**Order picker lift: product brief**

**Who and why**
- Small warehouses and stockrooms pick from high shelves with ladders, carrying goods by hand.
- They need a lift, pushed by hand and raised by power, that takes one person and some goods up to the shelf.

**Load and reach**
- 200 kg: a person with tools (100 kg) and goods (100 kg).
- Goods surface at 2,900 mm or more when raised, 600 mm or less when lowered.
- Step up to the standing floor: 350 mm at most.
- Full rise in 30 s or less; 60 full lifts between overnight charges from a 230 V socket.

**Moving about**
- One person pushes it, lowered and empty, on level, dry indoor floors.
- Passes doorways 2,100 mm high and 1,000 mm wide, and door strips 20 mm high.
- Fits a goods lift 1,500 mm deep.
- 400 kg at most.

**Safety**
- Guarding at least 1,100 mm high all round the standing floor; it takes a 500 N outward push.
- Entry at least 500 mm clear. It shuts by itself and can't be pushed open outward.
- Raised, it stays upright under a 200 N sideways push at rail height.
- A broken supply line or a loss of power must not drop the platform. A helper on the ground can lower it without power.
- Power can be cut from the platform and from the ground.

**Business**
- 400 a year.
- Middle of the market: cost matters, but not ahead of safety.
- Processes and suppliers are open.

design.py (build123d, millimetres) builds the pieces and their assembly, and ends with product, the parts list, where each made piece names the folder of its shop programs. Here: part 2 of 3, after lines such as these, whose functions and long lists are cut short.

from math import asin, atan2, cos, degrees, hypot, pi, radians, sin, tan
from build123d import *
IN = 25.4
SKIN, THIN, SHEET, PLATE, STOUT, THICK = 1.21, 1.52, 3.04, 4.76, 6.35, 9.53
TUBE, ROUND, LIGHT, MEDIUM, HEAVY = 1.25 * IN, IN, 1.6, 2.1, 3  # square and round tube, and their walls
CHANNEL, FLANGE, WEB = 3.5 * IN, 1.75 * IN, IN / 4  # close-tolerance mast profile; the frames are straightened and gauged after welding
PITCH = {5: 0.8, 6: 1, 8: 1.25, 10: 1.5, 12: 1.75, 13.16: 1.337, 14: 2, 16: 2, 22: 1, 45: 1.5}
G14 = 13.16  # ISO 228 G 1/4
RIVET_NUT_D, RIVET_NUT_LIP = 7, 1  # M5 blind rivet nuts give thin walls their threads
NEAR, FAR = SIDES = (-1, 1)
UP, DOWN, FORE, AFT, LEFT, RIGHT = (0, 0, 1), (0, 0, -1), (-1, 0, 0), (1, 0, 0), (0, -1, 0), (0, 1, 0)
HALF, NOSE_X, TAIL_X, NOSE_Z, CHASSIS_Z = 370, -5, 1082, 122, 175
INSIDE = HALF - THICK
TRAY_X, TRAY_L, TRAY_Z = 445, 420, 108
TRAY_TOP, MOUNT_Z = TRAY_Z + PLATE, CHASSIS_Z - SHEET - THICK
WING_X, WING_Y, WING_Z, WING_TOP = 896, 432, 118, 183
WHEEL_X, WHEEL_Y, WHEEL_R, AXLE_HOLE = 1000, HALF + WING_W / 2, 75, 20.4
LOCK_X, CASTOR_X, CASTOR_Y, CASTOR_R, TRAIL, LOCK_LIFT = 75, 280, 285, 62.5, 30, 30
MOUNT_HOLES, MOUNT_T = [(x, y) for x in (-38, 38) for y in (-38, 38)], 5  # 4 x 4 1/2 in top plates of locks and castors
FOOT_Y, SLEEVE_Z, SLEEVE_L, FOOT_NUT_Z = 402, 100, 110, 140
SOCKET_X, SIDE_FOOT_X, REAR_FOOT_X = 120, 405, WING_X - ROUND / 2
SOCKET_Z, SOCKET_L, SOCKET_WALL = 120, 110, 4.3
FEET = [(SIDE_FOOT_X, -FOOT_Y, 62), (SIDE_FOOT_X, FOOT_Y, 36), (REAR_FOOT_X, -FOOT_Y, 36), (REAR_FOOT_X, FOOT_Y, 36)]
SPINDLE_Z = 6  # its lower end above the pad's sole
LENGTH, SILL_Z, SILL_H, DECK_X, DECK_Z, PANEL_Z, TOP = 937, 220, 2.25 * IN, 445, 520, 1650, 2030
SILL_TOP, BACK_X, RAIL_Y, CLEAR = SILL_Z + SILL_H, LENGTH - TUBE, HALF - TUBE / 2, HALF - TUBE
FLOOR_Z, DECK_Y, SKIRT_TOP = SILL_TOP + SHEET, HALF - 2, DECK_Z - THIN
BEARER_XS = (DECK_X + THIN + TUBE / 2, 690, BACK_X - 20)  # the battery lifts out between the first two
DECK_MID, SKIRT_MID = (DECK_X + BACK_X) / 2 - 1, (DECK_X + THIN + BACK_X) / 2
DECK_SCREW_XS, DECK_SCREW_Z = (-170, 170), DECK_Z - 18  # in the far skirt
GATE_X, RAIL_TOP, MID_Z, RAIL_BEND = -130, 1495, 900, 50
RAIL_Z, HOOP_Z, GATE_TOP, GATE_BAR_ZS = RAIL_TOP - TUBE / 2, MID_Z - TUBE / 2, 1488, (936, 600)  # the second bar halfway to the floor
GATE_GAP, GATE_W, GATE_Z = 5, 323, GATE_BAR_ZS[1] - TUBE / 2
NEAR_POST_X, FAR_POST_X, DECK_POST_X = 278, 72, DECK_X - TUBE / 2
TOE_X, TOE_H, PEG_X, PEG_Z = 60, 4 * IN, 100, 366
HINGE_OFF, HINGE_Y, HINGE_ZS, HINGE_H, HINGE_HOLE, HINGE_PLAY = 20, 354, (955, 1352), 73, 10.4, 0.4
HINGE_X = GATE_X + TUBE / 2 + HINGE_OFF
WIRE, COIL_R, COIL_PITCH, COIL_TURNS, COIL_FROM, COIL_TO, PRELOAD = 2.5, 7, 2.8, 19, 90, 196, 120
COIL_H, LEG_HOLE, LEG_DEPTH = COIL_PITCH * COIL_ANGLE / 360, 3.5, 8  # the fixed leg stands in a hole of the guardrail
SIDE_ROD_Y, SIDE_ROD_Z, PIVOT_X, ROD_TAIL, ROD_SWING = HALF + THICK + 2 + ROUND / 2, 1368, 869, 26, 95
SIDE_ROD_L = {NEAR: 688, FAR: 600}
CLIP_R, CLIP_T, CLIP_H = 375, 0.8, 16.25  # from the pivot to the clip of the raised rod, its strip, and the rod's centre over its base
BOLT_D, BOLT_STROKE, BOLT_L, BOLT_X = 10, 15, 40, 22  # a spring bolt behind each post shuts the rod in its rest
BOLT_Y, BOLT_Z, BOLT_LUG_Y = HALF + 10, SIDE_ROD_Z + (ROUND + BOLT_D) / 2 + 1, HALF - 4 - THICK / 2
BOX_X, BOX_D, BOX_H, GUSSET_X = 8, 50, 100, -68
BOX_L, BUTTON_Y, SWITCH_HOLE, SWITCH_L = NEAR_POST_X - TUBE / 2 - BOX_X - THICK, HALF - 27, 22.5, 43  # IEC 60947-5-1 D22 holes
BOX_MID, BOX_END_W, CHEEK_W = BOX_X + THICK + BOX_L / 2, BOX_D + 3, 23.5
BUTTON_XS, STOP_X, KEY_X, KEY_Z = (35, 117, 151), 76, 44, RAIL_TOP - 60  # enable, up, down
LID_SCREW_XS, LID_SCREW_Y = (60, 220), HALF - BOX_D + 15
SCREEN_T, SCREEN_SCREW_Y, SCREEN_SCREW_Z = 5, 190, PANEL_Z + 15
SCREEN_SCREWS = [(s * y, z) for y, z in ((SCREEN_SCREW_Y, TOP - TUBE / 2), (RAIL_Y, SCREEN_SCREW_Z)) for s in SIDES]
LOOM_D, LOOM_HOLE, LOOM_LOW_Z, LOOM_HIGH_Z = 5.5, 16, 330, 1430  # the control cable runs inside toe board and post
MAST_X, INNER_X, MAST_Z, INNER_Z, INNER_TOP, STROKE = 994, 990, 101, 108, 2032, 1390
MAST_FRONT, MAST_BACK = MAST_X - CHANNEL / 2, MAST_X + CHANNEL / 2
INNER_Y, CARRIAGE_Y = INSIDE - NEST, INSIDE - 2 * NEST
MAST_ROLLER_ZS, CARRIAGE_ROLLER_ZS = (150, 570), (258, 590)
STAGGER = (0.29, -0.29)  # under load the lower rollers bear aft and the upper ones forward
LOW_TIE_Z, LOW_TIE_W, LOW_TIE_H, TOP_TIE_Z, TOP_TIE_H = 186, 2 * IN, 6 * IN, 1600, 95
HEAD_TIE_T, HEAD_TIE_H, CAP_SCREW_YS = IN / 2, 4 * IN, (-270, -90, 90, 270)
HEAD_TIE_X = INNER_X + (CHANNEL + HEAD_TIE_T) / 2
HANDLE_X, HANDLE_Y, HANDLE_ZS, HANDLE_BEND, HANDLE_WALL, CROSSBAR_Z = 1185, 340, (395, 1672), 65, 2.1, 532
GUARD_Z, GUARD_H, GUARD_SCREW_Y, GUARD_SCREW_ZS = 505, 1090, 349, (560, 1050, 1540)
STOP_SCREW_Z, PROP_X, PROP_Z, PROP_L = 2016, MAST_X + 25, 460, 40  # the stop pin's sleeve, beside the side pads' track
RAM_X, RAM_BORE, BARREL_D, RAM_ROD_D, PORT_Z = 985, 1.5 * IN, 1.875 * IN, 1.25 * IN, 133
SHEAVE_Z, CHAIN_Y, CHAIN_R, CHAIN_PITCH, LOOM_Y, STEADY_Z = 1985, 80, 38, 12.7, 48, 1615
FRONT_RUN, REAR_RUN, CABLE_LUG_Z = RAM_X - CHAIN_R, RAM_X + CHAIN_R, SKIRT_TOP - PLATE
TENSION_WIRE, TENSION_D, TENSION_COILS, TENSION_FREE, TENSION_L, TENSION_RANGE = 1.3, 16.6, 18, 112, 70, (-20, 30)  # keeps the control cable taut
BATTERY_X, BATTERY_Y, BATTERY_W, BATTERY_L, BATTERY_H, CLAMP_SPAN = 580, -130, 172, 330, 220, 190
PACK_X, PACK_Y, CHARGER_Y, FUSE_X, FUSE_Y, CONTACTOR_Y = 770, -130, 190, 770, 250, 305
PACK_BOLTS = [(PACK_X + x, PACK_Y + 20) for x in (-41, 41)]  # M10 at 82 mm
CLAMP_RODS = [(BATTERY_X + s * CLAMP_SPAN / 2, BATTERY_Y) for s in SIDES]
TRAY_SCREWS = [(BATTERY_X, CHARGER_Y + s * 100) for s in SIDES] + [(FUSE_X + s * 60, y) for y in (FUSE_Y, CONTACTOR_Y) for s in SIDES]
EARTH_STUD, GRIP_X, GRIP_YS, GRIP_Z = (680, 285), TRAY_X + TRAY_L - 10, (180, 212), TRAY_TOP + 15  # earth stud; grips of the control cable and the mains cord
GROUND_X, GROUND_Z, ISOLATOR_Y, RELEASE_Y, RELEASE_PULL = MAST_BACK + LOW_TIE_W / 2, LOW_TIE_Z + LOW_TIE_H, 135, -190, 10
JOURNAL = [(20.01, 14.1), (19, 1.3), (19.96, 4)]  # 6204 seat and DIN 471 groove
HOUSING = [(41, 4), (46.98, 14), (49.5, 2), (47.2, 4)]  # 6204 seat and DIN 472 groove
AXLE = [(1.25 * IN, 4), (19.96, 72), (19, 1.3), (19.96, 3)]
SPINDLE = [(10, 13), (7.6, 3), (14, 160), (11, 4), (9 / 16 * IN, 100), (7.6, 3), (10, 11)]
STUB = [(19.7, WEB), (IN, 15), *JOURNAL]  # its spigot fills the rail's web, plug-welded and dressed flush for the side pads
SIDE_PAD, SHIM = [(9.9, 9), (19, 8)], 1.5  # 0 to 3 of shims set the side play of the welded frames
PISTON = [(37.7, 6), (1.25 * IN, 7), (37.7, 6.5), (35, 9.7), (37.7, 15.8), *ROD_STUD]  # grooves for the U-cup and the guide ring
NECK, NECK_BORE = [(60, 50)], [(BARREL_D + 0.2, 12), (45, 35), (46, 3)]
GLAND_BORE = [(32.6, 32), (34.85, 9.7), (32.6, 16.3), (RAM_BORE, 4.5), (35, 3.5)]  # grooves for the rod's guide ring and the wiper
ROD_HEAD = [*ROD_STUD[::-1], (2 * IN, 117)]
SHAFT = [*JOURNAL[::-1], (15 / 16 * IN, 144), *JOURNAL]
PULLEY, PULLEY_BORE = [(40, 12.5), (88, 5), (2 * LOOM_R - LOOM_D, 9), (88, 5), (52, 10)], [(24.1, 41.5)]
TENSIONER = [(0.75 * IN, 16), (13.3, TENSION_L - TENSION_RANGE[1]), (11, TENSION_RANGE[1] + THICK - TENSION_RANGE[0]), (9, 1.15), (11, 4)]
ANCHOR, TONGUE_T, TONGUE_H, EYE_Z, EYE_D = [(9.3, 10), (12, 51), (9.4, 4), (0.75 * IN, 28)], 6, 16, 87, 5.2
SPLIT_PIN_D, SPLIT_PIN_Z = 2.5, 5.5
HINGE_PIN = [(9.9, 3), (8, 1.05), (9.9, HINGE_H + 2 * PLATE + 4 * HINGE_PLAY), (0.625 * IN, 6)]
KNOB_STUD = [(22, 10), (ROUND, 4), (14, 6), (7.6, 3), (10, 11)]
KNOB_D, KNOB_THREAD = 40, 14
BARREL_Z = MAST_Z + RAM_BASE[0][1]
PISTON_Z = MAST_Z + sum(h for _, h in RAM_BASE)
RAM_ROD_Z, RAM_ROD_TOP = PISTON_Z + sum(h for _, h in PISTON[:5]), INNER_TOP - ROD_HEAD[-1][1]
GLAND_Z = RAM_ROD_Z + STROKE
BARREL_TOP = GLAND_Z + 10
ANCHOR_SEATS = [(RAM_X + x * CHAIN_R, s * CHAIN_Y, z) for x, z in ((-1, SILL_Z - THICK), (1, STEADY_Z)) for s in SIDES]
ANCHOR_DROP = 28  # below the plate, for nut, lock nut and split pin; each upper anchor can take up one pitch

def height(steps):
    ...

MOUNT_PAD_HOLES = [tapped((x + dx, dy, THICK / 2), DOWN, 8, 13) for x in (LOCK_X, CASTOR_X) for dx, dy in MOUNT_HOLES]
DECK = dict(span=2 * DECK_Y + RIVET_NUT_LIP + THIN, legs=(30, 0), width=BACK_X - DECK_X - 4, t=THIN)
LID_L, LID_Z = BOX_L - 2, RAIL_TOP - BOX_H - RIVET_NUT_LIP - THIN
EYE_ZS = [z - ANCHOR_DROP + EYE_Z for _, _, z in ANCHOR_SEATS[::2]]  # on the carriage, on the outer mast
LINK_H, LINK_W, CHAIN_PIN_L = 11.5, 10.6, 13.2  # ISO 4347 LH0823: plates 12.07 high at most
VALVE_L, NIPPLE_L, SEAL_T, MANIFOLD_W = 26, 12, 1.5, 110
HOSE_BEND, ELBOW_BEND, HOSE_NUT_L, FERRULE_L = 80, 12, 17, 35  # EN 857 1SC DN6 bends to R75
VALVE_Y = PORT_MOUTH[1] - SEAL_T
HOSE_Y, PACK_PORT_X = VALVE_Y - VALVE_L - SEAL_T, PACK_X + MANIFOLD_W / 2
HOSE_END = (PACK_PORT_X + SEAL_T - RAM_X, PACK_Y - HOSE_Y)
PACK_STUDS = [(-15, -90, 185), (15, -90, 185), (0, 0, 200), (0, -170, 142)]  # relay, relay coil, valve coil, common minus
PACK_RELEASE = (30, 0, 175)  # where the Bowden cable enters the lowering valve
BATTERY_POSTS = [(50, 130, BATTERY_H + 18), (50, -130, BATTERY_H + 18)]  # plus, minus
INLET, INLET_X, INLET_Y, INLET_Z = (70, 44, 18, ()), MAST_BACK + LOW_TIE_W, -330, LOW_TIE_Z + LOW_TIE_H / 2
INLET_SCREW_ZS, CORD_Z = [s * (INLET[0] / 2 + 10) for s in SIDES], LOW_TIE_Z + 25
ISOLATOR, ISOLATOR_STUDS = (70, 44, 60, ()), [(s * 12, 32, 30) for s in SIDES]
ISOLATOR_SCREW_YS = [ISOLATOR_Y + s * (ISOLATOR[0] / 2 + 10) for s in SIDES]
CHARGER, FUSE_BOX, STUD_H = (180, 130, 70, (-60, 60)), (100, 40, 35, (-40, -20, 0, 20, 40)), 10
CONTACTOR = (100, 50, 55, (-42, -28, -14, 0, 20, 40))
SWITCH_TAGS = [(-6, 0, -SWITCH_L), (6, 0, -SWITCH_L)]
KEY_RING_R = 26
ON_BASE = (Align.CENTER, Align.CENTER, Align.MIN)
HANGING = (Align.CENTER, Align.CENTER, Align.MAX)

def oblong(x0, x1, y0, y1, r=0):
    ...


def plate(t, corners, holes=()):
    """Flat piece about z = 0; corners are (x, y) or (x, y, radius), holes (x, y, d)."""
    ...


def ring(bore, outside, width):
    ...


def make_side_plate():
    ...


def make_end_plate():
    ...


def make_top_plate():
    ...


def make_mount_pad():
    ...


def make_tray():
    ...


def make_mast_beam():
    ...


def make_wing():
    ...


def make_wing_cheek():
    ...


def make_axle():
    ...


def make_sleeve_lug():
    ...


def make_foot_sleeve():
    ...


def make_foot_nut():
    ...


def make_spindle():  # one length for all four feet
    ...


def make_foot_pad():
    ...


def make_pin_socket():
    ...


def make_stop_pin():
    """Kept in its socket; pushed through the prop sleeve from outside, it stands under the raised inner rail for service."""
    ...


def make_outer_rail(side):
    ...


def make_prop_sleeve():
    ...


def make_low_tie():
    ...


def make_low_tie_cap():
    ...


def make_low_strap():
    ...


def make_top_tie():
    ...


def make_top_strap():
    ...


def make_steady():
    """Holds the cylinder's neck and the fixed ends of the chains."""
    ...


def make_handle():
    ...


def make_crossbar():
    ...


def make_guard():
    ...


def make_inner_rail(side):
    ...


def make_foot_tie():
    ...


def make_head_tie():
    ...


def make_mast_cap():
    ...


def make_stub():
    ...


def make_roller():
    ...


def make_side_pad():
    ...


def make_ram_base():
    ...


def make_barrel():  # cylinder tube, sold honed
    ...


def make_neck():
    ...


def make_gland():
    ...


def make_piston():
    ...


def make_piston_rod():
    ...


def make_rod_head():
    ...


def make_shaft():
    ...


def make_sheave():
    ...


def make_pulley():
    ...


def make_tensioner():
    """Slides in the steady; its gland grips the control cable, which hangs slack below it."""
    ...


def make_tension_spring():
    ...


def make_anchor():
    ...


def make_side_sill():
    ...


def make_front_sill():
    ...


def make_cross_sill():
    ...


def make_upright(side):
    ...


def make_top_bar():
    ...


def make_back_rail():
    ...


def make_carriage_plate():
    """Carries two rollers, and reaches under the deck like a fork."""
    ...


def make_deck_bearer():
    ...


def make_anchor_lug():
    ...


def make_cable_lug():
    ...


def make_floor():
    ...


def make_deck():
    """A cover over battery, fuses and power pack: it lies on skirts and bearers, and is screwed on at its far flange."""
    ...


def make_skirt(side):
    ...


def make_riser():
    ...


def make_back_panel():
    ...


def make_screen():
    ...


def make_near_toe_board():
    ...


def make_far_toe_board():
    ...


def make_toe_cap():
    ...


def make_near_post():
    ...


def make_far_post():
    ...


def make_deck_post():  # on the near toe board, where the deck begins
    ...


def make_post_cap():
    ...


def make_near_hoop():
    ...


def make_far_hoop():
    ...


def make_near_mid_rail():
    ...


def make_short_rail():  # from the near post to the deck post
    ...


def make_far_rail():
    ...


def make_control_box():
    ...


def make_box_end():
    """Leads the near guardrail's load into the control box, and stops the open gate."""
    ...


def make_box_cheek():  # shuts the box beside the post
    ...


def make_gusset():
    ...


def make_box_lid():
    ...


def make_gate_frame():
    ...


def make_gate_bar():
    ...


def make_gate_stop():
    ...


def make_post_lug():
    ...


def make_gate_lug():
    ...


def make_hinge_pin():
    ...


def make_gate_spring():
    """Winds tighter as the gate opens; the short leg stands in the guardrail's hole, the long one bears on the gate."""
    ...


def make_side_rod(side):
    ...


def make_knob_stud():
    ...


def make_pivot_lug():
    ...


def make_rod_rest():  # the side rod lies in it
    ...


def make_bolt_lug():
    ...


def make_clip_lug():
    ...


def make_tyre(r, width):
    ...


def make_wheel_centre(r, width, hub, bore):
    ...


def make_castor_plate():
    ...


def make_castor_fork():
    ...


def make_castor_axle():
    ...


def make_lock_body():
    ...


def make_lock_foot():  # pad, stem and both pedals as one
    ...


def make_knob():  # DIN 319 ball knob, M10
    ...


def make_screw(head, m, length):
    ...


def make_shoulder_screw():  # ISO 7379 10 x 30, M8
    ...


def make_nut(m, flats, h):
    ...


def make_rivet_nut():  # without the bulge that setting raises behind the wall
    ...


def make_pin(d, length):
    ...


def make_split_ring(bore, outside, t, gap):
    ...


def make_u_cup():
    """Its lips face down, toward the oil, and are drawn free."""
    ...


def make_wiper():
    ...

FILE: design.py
def make_split_pin():
    """ISO 1234, with its legs spread."""
    wire = (SPLIT_PIN_D - 0.2) / 2
    with BuildPart() as p:
        Cylinder(wire, 14, rotation=(90, 0, 0))
        with Locations((0, -8.5, 0)):
            Torus(1.9, 0.7)
        for s in SIDES:
            with Locations(Plane((0, 5.8, 0), z_dir=(s, 1, 0))):
                Cylinder(0.7, 7, align=ON_BASE)
    return p.part


def make_chain():
    """The links that lie over the sheave at every height."""
    front, rear = (SHEAVE_Z - z - CHAIN_PITCH for z in (EYE_ZS[0] + STROKE, EYE_ZS[1]))
    run = front + pi * CHAIN_R + rear
    links = 2 * round((run / CHAIN_PITCH - 1) / 2) + 1
    pins = []
    for s in (run * i / links - front for i in range(links + 1)):
        wrap = min(max(s / CHAIN_R, 0), pi)
        pins.append(Vector(-CHAIN_R * cos(wrap), CHAIN_R * sin(wrap) - abs(s - wrap * CHAIN_R)))
    places = [Location((a + b) / 2, degrees(atan2((b - a).Y, (b - a).X))) for a, b in zip(pins, pins[1:])]
    with BuildPart() as p:
        for row, width in ((places[::2], TONGUE_T), (places[1::2], LINK_W)):
            with BuildSketch(Plane.XZ):
                with Locations(*row):
                    SlotCenterToCenter(CHAIN_PITCH, LINK_H)
                    with GridLocations(0, LINK_H + 8, 1, 2):
                        Circle(5, mode=Mode.SUBTRACT)
            extrude(amount=width / 2, both=True)
    return p.part


def make_end_link():
    with BuildPart() as p:
        with BuildSketch(Plane.XZ):
            SlotCenterPoint((0, CHAIN_PITCH / 2), (0, 0), LINK_H)
        extrude(amount=LINK_W / 2, both=True)
        Box(LINK_H, TONGUE_T + 0.4, 4 * CHAIN_PITCH, mode=Mode.SUBTRACT)
        Cylinder(2.54, CHAIN_PIN_L, rotation=(90, 0, 0))
    return p.part


def make_burst_valve():
    with BuildPart() as p:
        with BuildSketch():
            RegularPolygon(9.5, 6, major_radius=False)
        extrude(amount=VALVE_L)
        Cylinder(G14 / 2, NIPPLE_L, align=HANGING)
        with Locations((0, 0, VALVE_L)):
            CounterBoreHole(3, G14 / 2, NIPPLE_L + 2)
    return p.part

def make_hose():
    """A 45 degree elbow at the burst valve leaves room for one wide bend."""
    knee, (end_x, end_y) = -HOSE_NUT_L - ELBOW_BEND * tan(pi / 8), HOSE_END
    with BuildPart() as p:
        with BuildLine() as line:
            FilletPolyline((0, NIPPLE_L), (0, knee), (end_y - knee, end_y), (end_x - NIPPLE_L, end_y), radius=(ELBOW_BEND, HOSE_BEND))
        with BuildSketch(Plane.ZX.offset(NIPPLE_L)):
            Circle(G14 / 2)
            Circle(3, mode=Mode.SUBTRACT)
        sweep(path=line.wire())
        straight_end = Plane((*HOSE_END, 0), z_dir=AFT)
        with BuildSketch(Plane.XZ, straight_end):  # swivel nuts
            RegularPolygon(9.5, 6, major_radius=False)
            Circle(5, mode=Mode.SUBTRACT)
        extrude(amount=HOSE_NUT_L)
        with BuildSketch(Plane((0, knee, 0), z_dir=(-1, -1, 0)).offset(5), straight_end.offset(HOSE_NUT_L)):  # ferrules
            Circle(8.5)
            Circle(5, mode=Mode.SUBTRACT)
        extrude(amount=FERRULE_L)
    return p.part

def make_power_pack():
    """Manifold in the middle, motor with its relay toward -y, tank with its breather toward +y."""
    with BuildPart() as p:
        Box(MANIFOLD_W, 70, 135, align=ON_BASE)
        with Locations(Plane((0, -35, 75), z_dir=LEFT)):
            Cylinder(57, 165, align=ON_BASE)
        with Locations(Plane((0, 35, 75), z_dir=RIGHT)):
            Cylinder(70, 240, align=ON_BASE)
        fillet(p.edges().filter_by(GeomType.CIRCLE).group_by(Axis.Y)[-1], 15)
        for y, r, top in ((-90, 26, 175), (0, 18, 190), (220, 16, 165)):  # relay, lowering valve, breather
            with Locations((0, y, top)):
                Cylinder(r, 70, align=HANGING)
        with Locations(*PACK_STUDS):
            Cylinder(4, 14, align=HANGING)
        with Locations(Plane(PACK_RELEASE, z_dir=AFT)):
            Cylinder(5, 16, align=HANGING)
        with Locations(Plane((MANIFOLD_W / 2, 0, PORT_Z - TRAY_TOP), z_dir=AFT)):
            Hole(G14 / 2, NIPPLE_L + 2)
        with Locations(*[(x - PACK_X, y - PACK_Y) for x, y in PACK_BOLTS]):
            Cylinder(5, 18, align=ON_BASE, mode=Mode.SUBTRACT)
    return p.part


def make_battery():  # BCI group 31
    with BuildPart() as p:
        Box(BATTERY_W, BATTERY_L, BATTERY_H, align=ON_BASE)
        fillet(p.edges().filter_by(Axis.Z), 8)
        with Locations(*BATTERY_POSTS):
            Cylinder(9, 18, align=HANGING)
    return p.part


def make_battery_stop():
    x = BATTERY_W / 2 + 0.5
    return plate(THICK, [(-x - 12, -20), (-x, -20), (-x, 0.5, 5), (x, 0.5, 5), (x, -20), (x + 12, -20), (x + 12, 13, 5), (-x - 12, 13, 5)])


def make_battery_clamp():
    return plate(PLATE, oblong(-CLAMP_SPAN / 2 - 12, CLAMP_SPAN / 2 + 12, -20, 20, 5), [(s * CLAMP_SPAN / 2, 0, 9) for s in SIDES])


def make_flanged_case(length, width, h, studs):
    with BuildPart() as p:
        Box(length, width, h, align=ON_BASE)
        fillet(p.edges().filter_by(Axis.X).group_by(Axis.Z)[-1], 5)
        Box(length + 40, width, 3, align=ON_BASE)
        with GridLocations(length + 20, 0, 2, 1):
            Hole(3.3)
        for x in studs:
            with Locations((x, 0, h)):
                Cylinder(4, STUD_H, align=ON_BASE)
    return p.part


def make_isolator():
    with BuildPart() as p:
        add(make_flanged_case(*ISOLATOR))
        with Locations(*ISOLATOR_STUDS):
            Cylinder(4, 20, rotation=(90, 0, 0), align=ON_BASE)
        with Locations((0, 0, ISOLATOR[2])):
            Hole(8, 12)
    return p.part


def make_bush(m, length, bore, collar=0):
    """Threaded body of a spring bolt or a Bowden cable's knob, from z = 0 down."""
    with BuildPart() as p:
        Cylinder(m / 2, length, align=HANGING)
        if collar:
            with BuildSketch():
                RegularPolygon(collar / 2, 6, major_radius=False)
            extrude(amount=6)
        Hole(bore / 2)
    return p.part


def make_pull_knob(d, stem_d, stem_l):
    with BuildPart() as p:
        Cylinder(d / 4, 10, align=ON_BASE)
        with Locations((0, 0, 10)):
            Cylinder(d / 2, 9, align=ON_BASE)
        fillet(p.edges().filter_by(GeomType.CIRCLE).sort_by(SortBy.RADIUS)[-2:], 3)
        Cylinder(stem_d / 2, stem_l, align=HANGING)
    return p.part


def make_bolt_pin():
    """Its bevel faces up: the rod presses it back on the way into the rest."""
    with BuildPart() as p:
        add(make_pull_knob(26, BOLT_D, BOLT_L + BOLT_STROKE))
        split(bisect_by=Plane((0, 1 - BOLT_D / 2, -BOLT_L - BOLT_STROKE), z_dir=(0, -1, 1)))
    return p.part


def make_rod_clip():
    r = (ROUND + CLIP_T) / 2 - 0.2
    with BuildPart() as p:
        with BuildSketch(Plane.YZ):
            with BuildLine():
                jaw = CenterArc((0, CLIP_H), r, -45, 78)
                Polyline((0, CLIP_T / 2), (7, CLIP_T / 2), jaw @ 0)
                Line(jaw @ 1, jaw @ 1 + (4, 6))
                mirror(about=Plane.YZ)
                offset(amount=CLIP_T / 2)
            make_face()
        extrude(amount=6, both=True)
        with Locations((0, 0, CLIP_T)):
            Hole(2.7, CLIP_T)
    return p.part


def make_switch(bezel, socket=None):
    """A 22 mm panel switch in one barrel: bezel above z = 0, threaded body and two tags behind the panel."""
    with BuildPart() as p:
        Cylinder(14, bezel, align=ON_BASE)
        chamfer(p.edges().sort_by(Axis.Z)[-1], 1.5)
        Cylinder(11, 22, align=HANGING)
        Cylinder(10, SWITCH_L - 6, align=HANGING)
        with Locations(*SWITCH_TAGS):
            Box(1, 5, 6, align=ON_BASE)
        if socket:
            with Locations((0, 0, bezel)):
                Hole(*socket)
    return p.part


def make_stop_button():
    with BuildPart() as p:
        with Locations((0, 0, 4)):
            Cylinder(18, 13, align=ON_BASE)
        fillet(p.edges().sort_by(Axis.Z)[-1], 3)
        Cylinder(7.9, 16)
    return p.part


def make_key():
    with BuildPart() as p:
        with Locations((0, 0, 15)):
            Cylinder(17, 10, rotation=(0, 90, 0))
        fillet(p.edges().filter_by(GeomType.CIRCLE), 4)
        split(bisect_by=Plane.XY)
        Cylinder(3.9, 18, align=HANGING)
        with Locations(Plane((0, 0, 26), z_dir=AFT)):
            Hole(2.5)
    return p.part


def make_key_ring():
    with BuildPart() as p:
        Torus(KEY_RING_R, 0.75)
    return p.part


def make_spare_key():
    with BuildPart() as p:
        with Locations((0, 0, -21)):
            Cylinder(16, 9, rotation=(90, 0, 0))
        fillet(p.edges().filter_by(GeomType.CIRCLE), 3.5)
        with BuildSketch(Plane.XZ):
            Polygon((-6, -34), (-6, -46), (-4, -48), (-4, -76), (0, -80), (4, -76), (2, -70), (4, -64), (2, -58), (6, -46), (6, -34), align=None)
        extrude(amount=1.2, both=True)
        with BuildSketch(Plane.YZ):  # eye
            Circle(6.5)
            Circle(2.5, mode=Mode.SUBTRACT)
        extrude(amount=1.2, both=True)
    return p.part


def make_rod_cap():
    with BuildPart() as p:
        Cylinder(ROUND / 2, 3, align=ON_BASE)
        fillet(p.edges().sort_by(Axis.Z)[-1], 2)
        Cylinder(ROUND / 2 - LIGHT + 0.2, 10, align=HANGING)
    return p.part


def make_cable_gland():
    with BuildPart() as p:
        Cylinder(8, 22, align=ON_BASE)
        fillet(p.edges().sort_by(Axis.Z)[-1], 2)
        Cylinder(6, 8, align=HANGING)
        Hole(LOOM_D / 2)
    return p.part


def make_grommet(t, lips=SIDES):
    with BuildPart() as p:
        Cylinder(LOOM_HOLE / 2, t)
        with Locations(*[(0, 0, s * (t + 1.2) / 2) for s in lips]):
            Cylinder(LOOM_HOLE / 2 + 2, 1.2)
        Hole(4.5)
    return p.part


if __name__ == "__main__":
    def at(x, y, z, way=UP):
        """A place whose z axis points the given way."""
        return Plane((x, y, z), x_dir=RIGHT if way[0] else AFT, z_dir=way).location

    def put_at(places, piece, z=0):
        return [place * Pos(Z=z) * piece for place in places]

    def sides(x, y, z, way=UP):
        return [at(x, s * y, z, way) for s in SIDES]

    def outward(x, y, z):
        return [at(x, s * y, z, (0, s, 0)) for s in SIDES]

    MID, SILL_MID, TOE_MID = TUBE / 2, SILL_Z + SILL_H / 2, FLOOR_Z + TOE_H / 2
    KEY_RING_Y = HALF + 40
    switches = [*[at(x, -BUTTON_Y, RAIL_TOP) for x in (*BUTTON_XS, STOP_X)], at(KEY_X, -HALF, KEY_Z, LEFT)]
    rod_tips = [(PIVOT_X + ROD_TAIL - SIDE_ROD_L[s], s * SIDE_ROD_Y, SIDE_ROD_Z) for s in SIDES]
    wheels, castor_wheels = outward(WHEEL_X, WHEEL_Y, WHEEL_R), outward(CASTOR_X + TRAIL, CASTOR_Y, CASTOR_R)
    axles = [at(WHEEL_X, s * (WING_Y + AXLE[0][1]), WHEEL_R, (0, -s, 0)) for s in SIDES]
    feet = [at(*foot) for foot in FEET]
    stubs = [p for x, y, zs in ((MAST_X, INNER_Y, MAST_ROLLER_ZS), (INNER_X, CARRIAGE_Y, CARRIAGE_ROLLER_ZS))
             for dx, z in zip(STAGGER, zs) for p in outward(x + dx, y, z)]
    bearings = [p * Pos(Z=STUB[1][1]) for p in stubs] + outward(RAM_X, SHAFT[3][1] / 2, SHEAVE_Z)
    anchors = [at(*seat) for seat in ANCHOR_SEATS]
    hinges = [at(HINGE_X, s * HINGE_Y, z) for s in SIDES for z in HINGE_ZS]
    flips = [Rot(X=90 + 90 * s) for s in SIDES for _ in HINGE_ZS]
    hinge_pins = [p * Pos(Z=HINGE_H / 2) * Rot(Y=180 * i) * Pos(Z=HINGE_H / 2 + PLATE + HINGE_PLAY) * Rot(Z=90) for i, p in enumerate(hinges)]  # the upper ones head down
    coils = [p * Pos(Z=HINGE_H / 2) * flip * Pos(Z=-COIL_H / 2) * Rot(Z=COIL_FROM) for p, flip in zip(hinges, flips)]
    studs = [*[at(*tip, FORE) for tip in rod_tips], at(PEG_X, -HALF, PEG_Z, LEFT)]
    pivots = outward(PIVOT_X, HALF + THICK, SIDE_ROD_Z)
    circlip = make_split_ring(19, 23.4, 1.2, 3)
    gate_ys = [-GATE_GAP - GATE_W, GATE_GAP]
    knob, spindle, m5, m12_nut = make_knob(), make_spindle(), make_screw("button", 5, 16), make_nut(12, 18, 10.8)
    rests = [at(x, s * HALF, SIDE_ROD_Z, AFT) * Rot(Y=90 - 90 * s) for s, x in zip(SIDES, (NEAR_POST_X, DECK_POST_X))]
    bolts = [at(x + MID + BOLT_X, s * (BOLT_Y - BOLT_L), BOLT_Z, (0, -s, 0)) * Rot(Z=90 - 90 * s) for s, x in zip(SIDES, (NEAR_POST_X, DECK_POST_X))]
    clips = [Pos(PIVOT_X, s * SIDE_ROD_Y, SIDE_ROD_Z) * Rot(Y=ROD_SWING - 180) * Pos(CLIP_R, 0, -CLIP_H) * Rot(Z=90 - 90 * s) for s in SIDES]
    deck_nuts = [at(DECK_MID + x, DECK_Y, DECK_SCREW_Z, RIGHT) for x in DECK_SCREW_XS]
    isolator_nuts = [at(GROUND_X, y, GROUND_Z) for y in ISOLATOR_SCREW_YS]
    isolator, release = at(GROUND_X, ISOLATOR_Y, GROUND_Z + RIVET_NUT_LIP) * Rot(Z=90), at(GROUND_X + 15, RELEASE_Y, GROUND_Z + 30, AFT) * Rot(Z=90)
    tensioner = at(REAR_RUN, LOOM_Y, STEADY_Z - TENSION_L - TENSIONER[0][1])
    inlet_nuts = [at(INLET_X, INLET_Y, INLET_Z + z, AFT) for z in INLET_SCREW_ZS]
    screen_nuts = [at(BACK_X, y, z, FORE) for y, z in SCREEN_SCREWS]
    lid_nuts = [at(x, -LID_SCREW_Y, RAIL_TOP - BOX_H, DOWN) for x in LID_SCREW_XS]
    grips = [at(FRONT_RUN, LOOM_Y, CABLE_LUG_Z + PLATE / 2, DOWN), at(BACK_X - TUBE - 30, THICK / 2 - CARRIAGE_Y, 370, RIGHT) * Rot(Z=180),  # on the platform
             at(MAST_BACK - 30, LOOM_Y, CORD_Z) * Rot(Z=180), *[at(GRIP_X, y, GRIP_Z, AFT) * Rot(Z=180 * i) for i, y in enumerate(GRIP_YS)]]  # on the chassis

    assembly = Compound(children=[
        *put_at(sides(0, HALF - THICK / 2, 0, LEFT), make_side_plate()),  # Side plate
        *put_at([at(x, 0, NOSE_Z, AFT) for x in (NOSE_X, TAIL_X - THICK)], make_end_plate(), THICK / 2),  # End plate
        at(0, 0, CHASSIS_Z - SHEET / 2) * make_top_plate(),  # Top plate
        *put_at(sides(0, CASTOR_Y, MOUNT_Z + THICK / 2), make_mount_pad()),  # Mount pad
        at(TRAY_X, 0, TRAY_Z) * make_tray(),  # Tray
        at(MAST_X, -INSIDE, MAST_Z, RIGHT) * make_mast_beam(),  # Mast beam
        *put_at(sides(WING_X, WHEEL_Y, WING_TOP, DOWN), make_wing()),  # Wing
        *put_at(sides(WHEEL_X, WING_Y - PLATE / 2, WHEEL_R, LEFT), make_wing_cheek()),  # Wing cheek
        *put_at([at(x, s * HALF, 148, AFT) * Rot(Z=90 - 90 * s) for x, s in ((SIDE_FOOT_X, NEAR), (SIDE_FOOT_X, FAR), (SOCKET_X, NEAR))], make_sleeve_lug()),  # Sleeve lug
        *put_at(sides(SIDE_FOOT_X, FOOT_Y, SLEEVE_Z), make_foot_sleeve()),  # Foot sleeve
        *put_at(sides(REAR_FOOT_X, FOOT_Y, FOOT_NUT_Z), make_foot_nut()),  # Foot nut
        at(SOCKET_X, -FOOT_Y, SOCKET_Z) * make_pin_socket(),  # Pin socket
        at(SOCKET_X, -FOOT_Y, SOCKET_Z) * make_stop_pin(),  # Stop pin
        *put_at(feet[:2], spindle, SPINDLE_Z),  # Side spindle
        *put_at(feet[2:], spindle, SPINDLE_Z),  # Rear spindle
        *put_at(feet, make_foot_pad()),  # Foot pad
        *put_at(feet, knob, SPINDLE_Z + height(SPINDLE) - KNOB_THREAD),  # Knob
        *put_at(studs, knob, height(KNOB_STUD[1:3])),  # Knob
        at(SOCKET_X, -FOOT_Y, SOCKET_Z + SOCKET_L) * knob,  # Knob
        *put_at(wheels, make_tyre(WHEEL_R, 50)),  # Rear tyre
        *put_at(wheels, make_wheel_centre(WHEEL_R, 50, 56, 20)),  # Rear wheel
        *put_at(axles, make_axle()),  # Axle
        *put_at(sides(CASTOR_X, CASTOR_Y, MOUNT_Z), make_castor_plate()),  # Castor plate
        *put_at(sides(CASTOR_X, CASTOR_Y, 0), make_castor_fork()),  # Castor fork
        *put_at(castor_wheels, make_castor_axle()),  # Castor axle
        *put_at(castor_wheels, make_wheel_centre(CASTOR_R, 34, 40, 12.1)),  # Castor wheel
        *put_at(castor_wheels, make_tyre(CASTOR_R, 34)),  # Castor tyre
        *put_at(sides(LOCK_X, CASTOR_Y, 0), make_lock_body()),  # Floor lock body
        *put_at(sides(LOCK_X, CASTOR_Y, 0), make_lock_foot()),  # Floor lock foot
        *put_at([p for h in MOUNT_PAD_HOLES for p in sides(h["at"][0], CASTOR_Y + h["at"][1], MOUNT_Z - MOUNT_T, DOWN)], make_screw("cap", 8, 14)),  # Mount screw

        at(MAST_X, -INSIDE, MAST_Z) * make_outer_rail(NEAR),  # Near outer rail
        at(MAST_X, INSIDE, MAST_Z) * Rot(Z=180) * make_outer_rail(FAR),  # Far outer rail
        at(PROP_X, INSIDE, PROP_Z) * make_prop_sleeve(),  # Prop sleeve
        at(MAST_BACK + LOW_TIE_W / 2, SHEET - INSIDE, LOW_TIE_Z + LOW_TIE_H / 2) * make_low_tie(),  # Low tie
        *put_at(sides(MAST_BACK, INSIDE - SHEET / 2, LOW_TIE_Z, LEFT), make_low_tie_cap()),  # Low tie cap
        *put_at(sides(MAST_FRONT, INSIDE + THICK / 2, LOW_TIE_Z + LOW_TIE_H, LEFT), make_low_strap()),  # Low strap
        at(MAST_BACK + THICK / 2, 0, TOP_TIE_Z, AFT) * make_top_tie(),  # Top tie
        *put_at(sides(MAST_FRONT, INSIDE + PLATE / 2, TOP_TIE_Z + TOP_TIE_H, LEFT), make_top_strap()),  # Top strap

        at(RAM_X, 0, STEADY_Z + THICK / 2) * make_steady(),  # Steady
        *put_at(sides(MAST_BACK, HANDLE_Y, HANDLE_ZS[0]), make_handle()),  # Handle
        at(HANDLE_X, ROUND / 2 - HANDLE_Y, CROSSBAR_Z) * make_crossbar(),  # Crossbar
        at(MAST_BACK, -INSIDE, GUARD_Z + GUARD_H / 2, AFT) * make_guard(),  # Guard
        *put_at([p for z in GUARD_SCREW_ZS for p in sides(MAST_BACK + SKIN, GUARD_SCREW_Y, z, AFT)], make_screw("button", 6, 8)),  # Guard screw
        *put_at(outward(MAST_X, INSIDE, STOP_SCREW_Z), make_screw("button", 10, 35)),  # Stop screw
        *put_at(outward(MAST_X, INSIDE - WEB, STOP_SCREW_Z), make_nut(10, 16, 8.4), -8.4),  # Stop nut

        at(INNER_X, -INNER_Y, INNER_Z) * make_inner_rail(NEAR),  # Near inner rail
        at(INNER_X, INNER_Y, INNER_Z) * Rot(Z=180) * make_inner_rail(FAR),  # Far inner rail
        at(INNER_X - (CHANNEL + THICK) / 2, 0, PORT_Z + 12, AFT) * make_foot_tie(),  # Foot tie
        at(HEAD_TIE_X, -INNER_Y, INNER_TOP - HEAD_TIE_H / 2) * make_head_tie(),  # Head tie
        at(RAM_X, 0, INNER_TOP + THICK / 2) * make_mast_cap(),  # Mast cap
        *put_at([at(HEAD_TIE_X, y, INNER_TOP + THICK) for y in CAP_SCREW_YS], make_screw("button", 6, 20)),  # Cap screw
        at(RAM_X, 0, INNER_TOP + THICK) * make_screw("hex", 12, 25),  # Head bolt
        *put_at(stubs, make_stub(), -STUB[0][1]),  # Stub
        *put_at(stubs, ring(10, 16, SHIM), height(STUB[1:])),  # Shim
        *put_at(stubs, make_side_pad(), height(STUB[1:]) + SHIM - SIDE_PAD[0][1]),  # Side pad
        *put_at(bearings[:8], make_roller(), -HOUSING[0][1]),  # Roller
        *put_at(bearings[8:], make_sheave(), -HOUSING[0][1]),  # Sheave
        *put_at(bearings, ring(20, 28.6, 14)),  # Inner ring
        *put_at(bearings, ring(28.8, 47, 14)),  # Outer ring
        *put_at(bearings, make_split_ring(42, 49.5, 1.75, 8), HOUSING[1][1]),  # Bore circlip
        *put_at(bearings, circlip, JOURNAL[0][1]),  # Circlip
        *put_at(axles, circlip, height(AXLE[:2])),  # Circlip

        at(RAM_X, 0, MAST_Z) * make_ram_base(),  # Ram base
        at(RAM_X, 0, BARREL_Z) * make_barrel(),  # Barrel
        at(RAM_X, 0, BARREL_TOP - NECK_BORE[0][1]) * make_neck(),  # Neck
        at(RAM_X, 0, GLAND_Z) * make_gland(),  # Gland
        at(RAM_X, 0, GLAND_Z + GLAND_BORE[0][1]) * make_split_ring(RAM_ROD_D + 0.1, GLAND_BORE[1][0], 9.5, 3),  # Rod guide ring
        at(RAM_X, 0, GLAND_Z + height(GLAND_BORE[:3])) * make_wiper(),  # Wiper
        at(RAM_X, 0, PISTON_Z) * make_piston(),  # Piston
        at(RAM_X, 0, PISTON_Z + height(PISTON[:2]) - IN / 4) * make_u_cup(),  # Piston seal
        at(RAM_X, 0, PISTON_Z + height(PISTON[:3])) * make_split_ring(35, 38, 9.5, 3),  # Guide ring
        at(RAM_X, 0, RAM_ROD_Z) * make_piston_rod(),  # Piston rod
        at(RAM_X, 0, INNER_TOP - height(ROD_HEAD)) * make_rod_head(),  # Rod head
        at(RAM_X, -height(SHAFT) / 2, SHEAVE_Z, RIGHT) * make_shaft(),  # Shaft
        at(RAM_X - SHAFT[3][0] / 2 - 12, 0, SHEAVE_Z, FORE) * make_pin(8, 12),  # Set screw
        at(RAM_X, LOOM_Y - height(PULLEY[:2]) - PULLEY[2][1] / 2, SHEAVE_Z, RIGHT) * make_pulley(),  # Pulley
        tensioner * make_tensioner(),  # Tensioner
        tensioner * Pos(Z=TENSIONER[0][1]) * make_tension_spring(),  # Tension spring
        tensioner * Pos(Z=height(TENSIONER[:3])) * make_split_ring(9, 18.5, 1.1, 7.5),  # Tensioner clip
        *put_at(sides(RAM_X, CHAIN_Y, SHEAVE_Z), make_chain()),  # Chain
        *put_at(anchors, make_anchor(), -ANCHOR_DROP),  # Anchor
        *put_at(anchors, make_end_link(), EYE_Z - ANCHOR_DROP),  # End link
        *put_at(anchors, m12_nut, THICK),  # Anchor nut
        *put_at(anchors, m12_nut, -10.8),  # Anchor nut
        *put_at(anchors, make_nut(12, 18, 6), -10.8 - 6),  # Anchor lock nut
        *put_at(anchors, make_split_pin(), SPLIT_PIN_Z - ANCHOR_DROP),  # Split pin
        at(RAM_X, VALVE_Y, PORT_Z, LEFT) * make_burst_valve(),  # Burst valve
        at(RAM_X, HOSE_Y, PORT_Z) * make_hose(),  # Hose
        *put_at([at(RAM_X, VALVE_Y, PORT_Z, RIGHT), at(RAM_X, HOSE_Y, PORT_Z, RIGHT), at(PACK_PORT_X, PACK_Y, PORT_Z, AFT)], ring(13.5, 18, SEAL_T)),  # Sealing ring
        at(PACK_X, PACK_Y, TRAY_TOP) * make_power_pack(),  # Power pack
        *put_at([at(RAM_X, 0, MAST_Z - WEB, DOWN), *[at(x, y, TRAY_Z, DOWN) for x, y in PACK_BOLTS]], make_screw("hex", 10, 20)),  # Base bolt
        at(BATTERY_X, BATTERY_Y, TRAY_TOP) * make_battery(),  # Battery
        *put_at([at(BATTERY_X, BATTERY_Y + s * BATTERY_L / 2, TRAY_TOP + THICK / 2, (0, 0, s)) for s in SIDES], make_battery_stop()),  # Battery stop
        at(BATTERY_X, BATTERY_Y, TRAY_TOP + BATTERY_H + PLATE / 2) * make_battery_clamp(),  # Battery clamp
        *put_at([at(x, y, TRAY_Z + 240) for x, y in CLAMP_RODS], make_pin(8, 250)),  # Clamp rod
        *put_at([at(x, y, z, way) for z, way in ((TRAY_TOP + BATTERY_H + PLATE, UP), (TRAY_Z, DOWN)) for x, y in CLAMP_RODS], make_nut(8, 13, 9.2)),  # Clamp nut
        at(BATTERY_X, CHARGER_Y, TRAY_TOP) * Rot(Z=90) * make_flanged_case(*CHARGER),  # Charger
        at(FUSE_X, FUSE_Y, TRAY_TOP) * make_flanged_case(*FUSE_BOX),  # Fuse box
        at(FUSE_X, CONTACTOR_Y, TRAY_TOP) * make_flanged_case(*CONTACTOR),  # Line contactor
        isolator * make_isolator(),  # Isolator
        isolator * Pos(Z=ISOLATOR[2]) * make_stop_button(),  # Isolator button
        *put_at(isolator_nuts, m5, RIVET_NUT_LIP + 3),  # Isolator screw
        release * Pos(Z=PLATE / 2) * make_bush(12, 30, 5.2, 17),  # Release bush
        release * Pos(Z=PLATE / 2 + 6) * make_pull_knob(32, 5, 24),  # Release knob
        *put_at([at(x, y, TRAY_TOP + 3) for x, y in TRAY_SCREWS], make_screw("button", 6, 16)),  # Tray screw
        *put_at([at(x, y, TRAY_Z, DOWN) for x, y in TRAY_SCREWS] + [at(*EARTH_STUD, TRAY_TOP + 0.7)], make_nut(6, 10, 7)),  # Tray nut
        at(*EARTH_STUD, TRAY_Z, DOWN) * make_screw("hex", 6, 16),  # Earth stud
        at(*EARTH_STUD, TRAY_TOP) * ring(6.4, 11, 0.7),  # Earth washer
        at(INLET_X + RIVET_NUT_LIP, INLET_Y, INLET_Z, AFT) * Rot(Z=90) * make_flanged_case(*INLET),  # Charging inlet
        *put_at(inlet_nuts, m5, RIVET_NUT_LIP + 3),  # Inlet screw
        *put_at(inlet_nuts + screen_nuts + lid_nuts + isolator_nuts + deck_nuts, make_rivet_nut()),  # Rivet nut
        *put_at([at(INLET_X - MEDIUM / 2, INLET_Y, INLET_Z, AFT), at(MAST_BACK + MEDIUM / 2, GRIP_YS[1], CORD_Z, FORE)], make_grommet(MEDIUM)),  # Cord grommet

        *put_at([at(MID, -RAIL_Y, SILL_MID), at(MID, RAIL_Y, SILL_MID, DOWN)], make_side_sill()),  # Side sill
        at(MID, -RAIL_Y, SILL_MID) * make_front_sill(),  # Front sill
        *put_at([at(x, -CLEAR, SILL_MID) for x in (DECK_X / 2, DECK_X - 6, BACK_X - MID)], make_cross_sill()),  # Cross sill
        at(BACK_X + MID, -RAIL_Y, SILL_Z) * make_upright(NEAR),  # Near upright
        at(BACK_X + MID, RAIL_Y, SILL_Z) * make_upright(FAR),  # Far upright
        at(BACK_X + MID, -RAIL_Y, TOP - MID) * make_top_bar(),  # Top bar
        *put_at([at(BACK_X + MID, -CLEAR, z) for z in (SKIRT_TOP + MID, PANEL_Z - MID)], make_back_rail()),  # Back rail
        *put_at(sides(INNER_X, CARRIAGE_Y - THICK / 2, SILL_Z, LEFT), make_carriage_plate()),  # Carriage plate
        *put_at([at(x, THICK - CARRIAGE_Y, SKIRT_TOP - MID) for x in BEARER_XS], make_deck_bearer()),  # Deck bearer
        *put_at(anchors[:2], make_anchor_lug(), THICK / 2),  # Anchor lug
        *put_at([*grips, release], make_cable_lug()),  # Cable lug
        *put_at(grips, make_cable_gland(), PLATE / 2),  # Cable gland
        tensioner * Rot(X=180) * make_cable_gland(),  # Cable gland
        at(0, 0, FLOOR_Z - SHEET / 2) * make_floor(),  # Floor
        at(DECK_X + THIN / 2, 0, SILL_TOP, AFT) * make_riser(),  # Riser
        at(SKIRT_MID, -DECK_Y, SKIRT_TOP, RIGHT) * Rot(Z=90) * make_skirt(NEAR),  # Near skirt
        at(SKIRT_MID, DECK_Y, SKIRT_TOP, LEFT) * Rot(Z=-90) * make_skirt(FAR),  # Far skirt
        at(DECK_MID, DECK["span"] - DECK_Y, DECK_Z, DOWN) * Rot(Z=90) * make_deck(),  # Deck
        *put_at(deck_nuts, make_screw("button", 5, 12), RIVET_NUT_LIP + THIN),  # Deck screw
        at(BACK_X - SKIN / 2, 0, DECK_Z, AFT) * make_back_panel(),  # Back panel
        at(BACK_X - RIVET_NUT_LIP - SCREEN_T / 2, 0, PANEL_Z, AFT) * make_screen(),  # Screen
        *put_at(screen_nuts, m5, RIVET_NUT_LIP + SCREEN_T),  # Screen screw
        at(TOE_X, -RAIL_Y, TOE_MID) * make_near_toe_board(),  # Near toe board
        at(FAR_POST_X + MID, RAIL_Y, TOE_MID) * make_far_toe_board(),  # Far toe board
        at(TOE_X - SHEET / 2, -RAIL_Y, FLOOR_Z, AFT) * make_toe_cap(),  # Toe cap
        at(NEAR_POST_X, -RAIL_Y, FLOOR_Z + TOE_H) * make_near_post(),  # Near post
        at(DECK_POST_X, -RAIL_Y, FLOOR_Z + TOE_H) * make_deck_post(),  # Deck post
        *put_at([at(x, RAIL_Y, FLOOR_Z) for x in (FAR_POST_X, DECK_POST_X)], make_far_post()),  # Far post
        *put_at([at(NEAR_POST_X, -RAIL_Y, RAIL_TOP), at(FAR_POST_X, RAIL_Y, RAIL_TOP), *sides(DECK_POST_X, RAIL_Y, RAIL_TOP)], make_post_cap(), -SHEET / 2),  # Post cap
        at(GATE_X, -RAIL_Y, RAIL_Z) * make_near_hoop(),  # Near hoop
        at(GATE_X, RAIL_Y, RAIL_Z) * make_far_hoop(),  # Far hoop
        at(GATE_X + MID, -RAIL_Y, MID_Z) * make_near_mid_rail(),  # Near mid rail
        *put_at([at(NEAR_POST_X + MID, -RAIL_Y, z) for z in (MID_Z, RAIL_Z)], make_short_rail()),  # Short rail
        *put_at([at(FAR_POST_X + MID, RAIL_Y, z) for z in (MID_Z, RAIL_Z)], make_far_rail()),  # Far rail

        *put_at([at(GATE_X - MID - STOUT, s * (HALF + STOUT), z + 44, AFT) * Rot(Z=90 + 90 * s) for s in SIDES for z in HINGE_ZS], make_gate_stop()),  # Gate stop
        *put_at([p * Pos(Z=z) for p in hinges for z in (0, HINGE_H)], make_post_lug()),  # Post lug
        *put_at([Pos(p.position) * flip for p, flip in zip(hinge_pins, flips)], make_gate_lug()),  # Gate lug
        *put_at(hinge_pins, make_hinge_pin(), PLATE / 2 + HINGE_PLAY - height(HINGE_PIN[:3])),  # Hinge pin
        *put_at(hinge_pins, make_split_ring(8, 16, 1, 6.5), PLATE / 2 + HINGE_PLAY - height(HINGE_PIN[1:3])),  # E-clip
        *put_at(coils, make_gate_spring()),  # Gate spring
        *put_at([at(GATE_X, y + MID, GATE_Z) * Rot(Z=90) for y in gate_ys], make_gate_frame()),  # Gate frame
        *put_at([at(GATE_X, y + TUBE, z) for y in gate_ys for z in GATE_BAR_ZS], make_gate_bar()),  # Gate bar

        at(*rod_tips[0]) * make_side_rod(NEAR),  # Near side rod
        at(*rod_tips[1]) * make_side_rod(FAR),  # Far side rod
        *put_at(sides(PIVOT_X + ROD_TAIL, SIDE_ROD_Y, SIDE_ROD_Z, AFT), make_rod_cap()),  # Rod cap
        *put_at(studs, make_knob_stud(), -KNOB_STUD[0][1]),  # Knob stud
        *put_at(sides(PIVOT_X, HALF + THICK / 2, SIDE_ROD_Z, LEFT), make_pivot_lug()),  # Pivot lug
        *put_at(pivots, make_shoulder_screw()),  # Pivot screw
        *put_at([p * Pos(Z=z) for z in (0, 2.2 + ROUND) for p in pivots], ring(10.5, 20, 2)),  # Pivot washer
        *put_at(pivots, make_nut(8, 13, 4), -THICK - 4),  # Pivot jam nut
        *put_at(rests, make_rod_rest()),  # Rod rest

        *put_at([at(*p.position, LEFT) * Pos(Z=-s * (BOLT_LUG_Y - BOLT_Y + BOLT_L)) for s, p in zip(SIDES, bolts)], make_bolt_lug()),  # Bolt lug
        *put_at(bolts, make_bush(16, BOLT_L, BOLT_D + 0.1)),  # Bolt body
        *put_at(bolts, make_bolt_pin()),  # Bolt pin
        *put_at(bolts, make_nut(16, 24, 8), BOLT_Y - BOLT_L - BOLT_LUG_Y + THICK / 2),  # Bolt nut
        *put_at(clips, make_clip_lug(), -PLATE / 2),  # Clip lug
        *put_at(clips, make_rod_clip()),  # Rod clip
        *put_at(clips, make_screw("button", 5, 8), CLIP_T),  # Clip screw

        at(BOX_MID, -HALF, RAIL_TOP, RIGHT) * Rot(Z=90) * make_control_box(),  # Control box
        at(BOX_X + THICK / 2, -HALF, RAIL_TOP - BOX_H, AFT) * make_box_end(),  # Box end
        at(NEAR_POST_X - MID - SHEET / 2, BOX_D - HALF, RAIL_TOP - BOX_H, AFT) * make_box_cheek(),  # Box cheek
        at(0, -RAIL_Y, RAIL_TOP - BOX_H, LEFT) * make_gusset(),  # Gusset
        at(BOX_MID, BOX_D + THIN - HALF, LID_Z, LEFT) * Rot(Z=90) * make_box_lid(),  # Box lid
        *put_at(lid_nuts, make_screw("button", 5, 12), RIVET_NUT_LIP + THIN),  # Lid screw
        *put_at(switches[:3], make_switch(9)),  # Push button
        switches[3] * make_switch(19, (8, 12)),  # Stop switch
        switches[3] * Pos(Z=19) * make_stop_button(),  # Stop button
        switches[4] * make_switch(14, (4, 18)),  # Key switch
        switches[4] * Pos(Z=14) * make_key(),  # Key
        *put_at(switches, ring(22, 28, 6), -SHEET - 6),  # Switch nut
        at(DECK_X + THIN / 2, -RAIL_Y, LOOM_LOW_Z, AFT) * make_grommet(THIN),  # Riser grommet
        at(NEAR_POST_X - MID + HEAVY / 2, -RAIL_Y, LOOM_HIGH_Z, FORE) * make_grommet(HEAVY, [1]),  # Post grommet
        at(KEY_X, -KEY_RING_Y, KEY_Z - 1.2 - KEY_RING_R, LEFT) * make_key_ring(),  # Key ring
        at(KEY_X, -KEY_RING_Y, KEY_Z - 2.9 - 2 * KEY_RING_R) * make_spare_key(),  # Spare key
    ])

    def n(name, *numbers):
        """Names of copies: n("Roller", 1, 4) is Roller-1 to Roller-4; n("Wing") is the pair."""
        first, last = numbers or (1, 2)
        return [f"{name}-{i}" for i in range(first, last + 1)]

    def made(material, finish, *names):
        return {name: {"folder": name.lower().replace(" ", "_"), "material": material, "finish": finish} for name in names}

    def bought(what, finish, material, grams, **more):
        return {"bought": what, "finish": finish, "material": material, "grams": grams, **more}

    def thread(male, d, start, end, pitch=None):
        ends = [p if isinstance(p, tuple) else (0, 0, p) for p in (start, end)]
        return {"male": male, "d": d, "pitch": pitch or PITCH[d], "from": ends[0], "to": ends[1]}

    def threads(male, steps, *which):
        return [thread(male, steps[i][0], height(steps[:i]), height(steps[:i + 1])) for i in which]

    S235, S355, ALLOY, FREE_CUTTING = "mild steel S235", "structural steel S355", "alloy steel 42CrMo4", "free-cutting steel 11SMnPb30"
    BLACK, GREY, CHAIN_GREY, ORANGE, ZINC = "#17171a paint", "#3b3e47 paint", "#6b6a64 paint", "#fb6d08 paint", "zinc steel"
    CASTOR, LOCK, WHEEL = "swivel castor 125 x 34, polyurethane, 250 kg", "pedal floor brake with self-locking toggle, 162 high, lifts 30", "wheel 150 x 50, polyurethane, ball bearings, bore 20, 400 kg"
    STOP_SWITCH, KEY_SWITCH = "emergency stop switch 22 mm, twist release, 12 V 10 A", "key switch 22 mm with two keys on a ring, 12 V 10 A"
    DISCONNECT = "emergency disconnect switch for the battery, surface-mounted, push off and pull on, 12 V 250 A"
    RELEASE = "Bowden cable with sprung pull knob and M12 x 1.5 bush, for the lowering valve"
    BOLT = "spring bolt M16 x 1.5 with pull knob, bevelled non-turning pin 10, stroke 15, 15 N"
    CHAIN = "leaf chain LH0823, 12.7 pitch, 22 kN, 169 links, with connecting links"
    PORT = (MANIFOLD_W / 2, 0, PORT_Z - TRAY_TOP)
    pieces = {
        **made(S235, BLACK, "Side plate", "End plate", "Top plate", "Mount pad", "Tray", "Wing", "Wing cheek", "Sleeve lug", "Foot sleeve", "Foot nut",
               "Pin socket", "Battery stop", "Battery clamp"),
        **made(S355, BLACK, "Mast beam", "Ram base", "Barrel", "Neck"),
        **made(S355, GREY, "Near outer rail", "Far outer rail", "Near inner rail", "Far inner rail", "Stub", "Steady", "Rod head"),
        **made(S235, GREY, "Low tie", "Low tie cap", "Low strap", "Top tie", "Handle", "Crossbar", "Foot tie", "Head tie", "Mast cap", "Prop sleeve"),
        **made(S235, "#9a9da6 paint", "Top strap"),
        **made(S355, ORANGE, "Side sill", "Front sill", "Cross sill", "Carriage plate", "Anchor lug", "Near post", "Far post", "Deck post",
               "Near upright", "Far upright", "Near toe board", "Far toe board", "Gate stop", "Post lug", "Gate lug", "Near side rod", "Far side rod",
               "Knob stud", "Rod rest", "Control box", "Box end", "Bolt lug"),
        **made(S235, ORANGE, "Guard", "Top bar", "Back rail", "Deck bearer", "Floor", "Riser", "Deck", "Back panel", "Toe cap", "Post cap", "Near hoop", "Far hoop",
               "Near mid rail", "Short rail", "Far rail", "Gate frame", "Gate bar", "Pivot lug", "Box lid", "Near skirt", "Far skirt", "Clip lug", "Box cheek", "Gusset"),
        **made(S235, BLACK, "Cable lug"),  # the two under the deck take the platform's orange
        **made(FREE_CUTTING, ZINC, "Hinge pin", "Tensioner"),
        **made(FREE_CUTTING, "blackened steel", "Foot pad"),
        **made("steel C45", ZINC, "Axle"),
        **made(ALLOY, ZINC, "Stop pin", "Anchor"),
        **made("steel C45", "blackened steel", "Shaft"),
        **made(ALLOY, "blackened steel", "Roller", "Sheave"),
        **made("hardened shaft steel", "chrome", "Piston rod"),
        **made("cast iron", "cast iron", "Piston", "Gland"),
        **made("acetal (POM)", "black plastic", "Side pad", "Pulley"),
        **made("PC", "clear", "Screen"),
        **made("stainless spring steel 301", "stainless steel", "Gate spring"),
        **made("stainless steel 304", "stainless steel", "Tension spring"),
        "Side spindle": {"folder": "spindle", "material": ALLOY, "finish": "blackened steel"},
        "Rear spindle": {"folder": "spindle", "material": ALLOY, "finish": ZINC},
        "Knob": bought("ball knob DIN 319 40 M10", "black plastic", "bakelite", 45, threads=[thread(False, 10, 0, KNOB_THREAD + 4)]),
        "Rear tyre": bought(WHEEL, "#8e1c1c plastic", "polyurethane", 330),
        "Rear wheel": bought(WHEEL, BLACK, "cast iron", 2200),
        "Castor plate": bought(CASTOR, ZINC, "steel", 450),
        "Castor fork": bought(CASTOR, BLACK, "steel", 450),
        "Castor axle": bought(CASTOR, ZINC, "steel", 70),
        "Castor wheel": bought(CASTOR, BLACK, "cast iron", 900),
        "Castor tyre": bought(CASTOR, "#e57a22 plastic", "polyurethane", 180),
        "Floor lock body": bought(LOCK, "#2f8068 paint", "steel", 900),
        "Floor lock foot": bought(LOCK, ZINC, "steel", 1200),
        "Inner ring": {"bought": "BEARING 6204"},
        "Outer ring": {"bought": "BEARING 6204"},
        "Circlip": bought("circlip DIN 471 20 x 1.2", "blackened steel", "spring steel", 1.1, flexible=True),
        "Bore circlip": bought("circlip DIN 472 47 x 1.75", "blackened steel", "spring steel", 7, flexible=True),
        "Chain": bought(CHAIN, CHAIN_GREY, "steel", 500),
        "End link": bought(CHAIN, CHAIN_GREY, "steel", 9),
        "Burst valve": bought("hose-burst valve G1/4", ZINC, "steel", 60, threads=[thread(True, G14, 0, -NIPPLE_L), thread(False, G14, VALVE_L, VALVE_L - NIPPLE_L - 2)]),
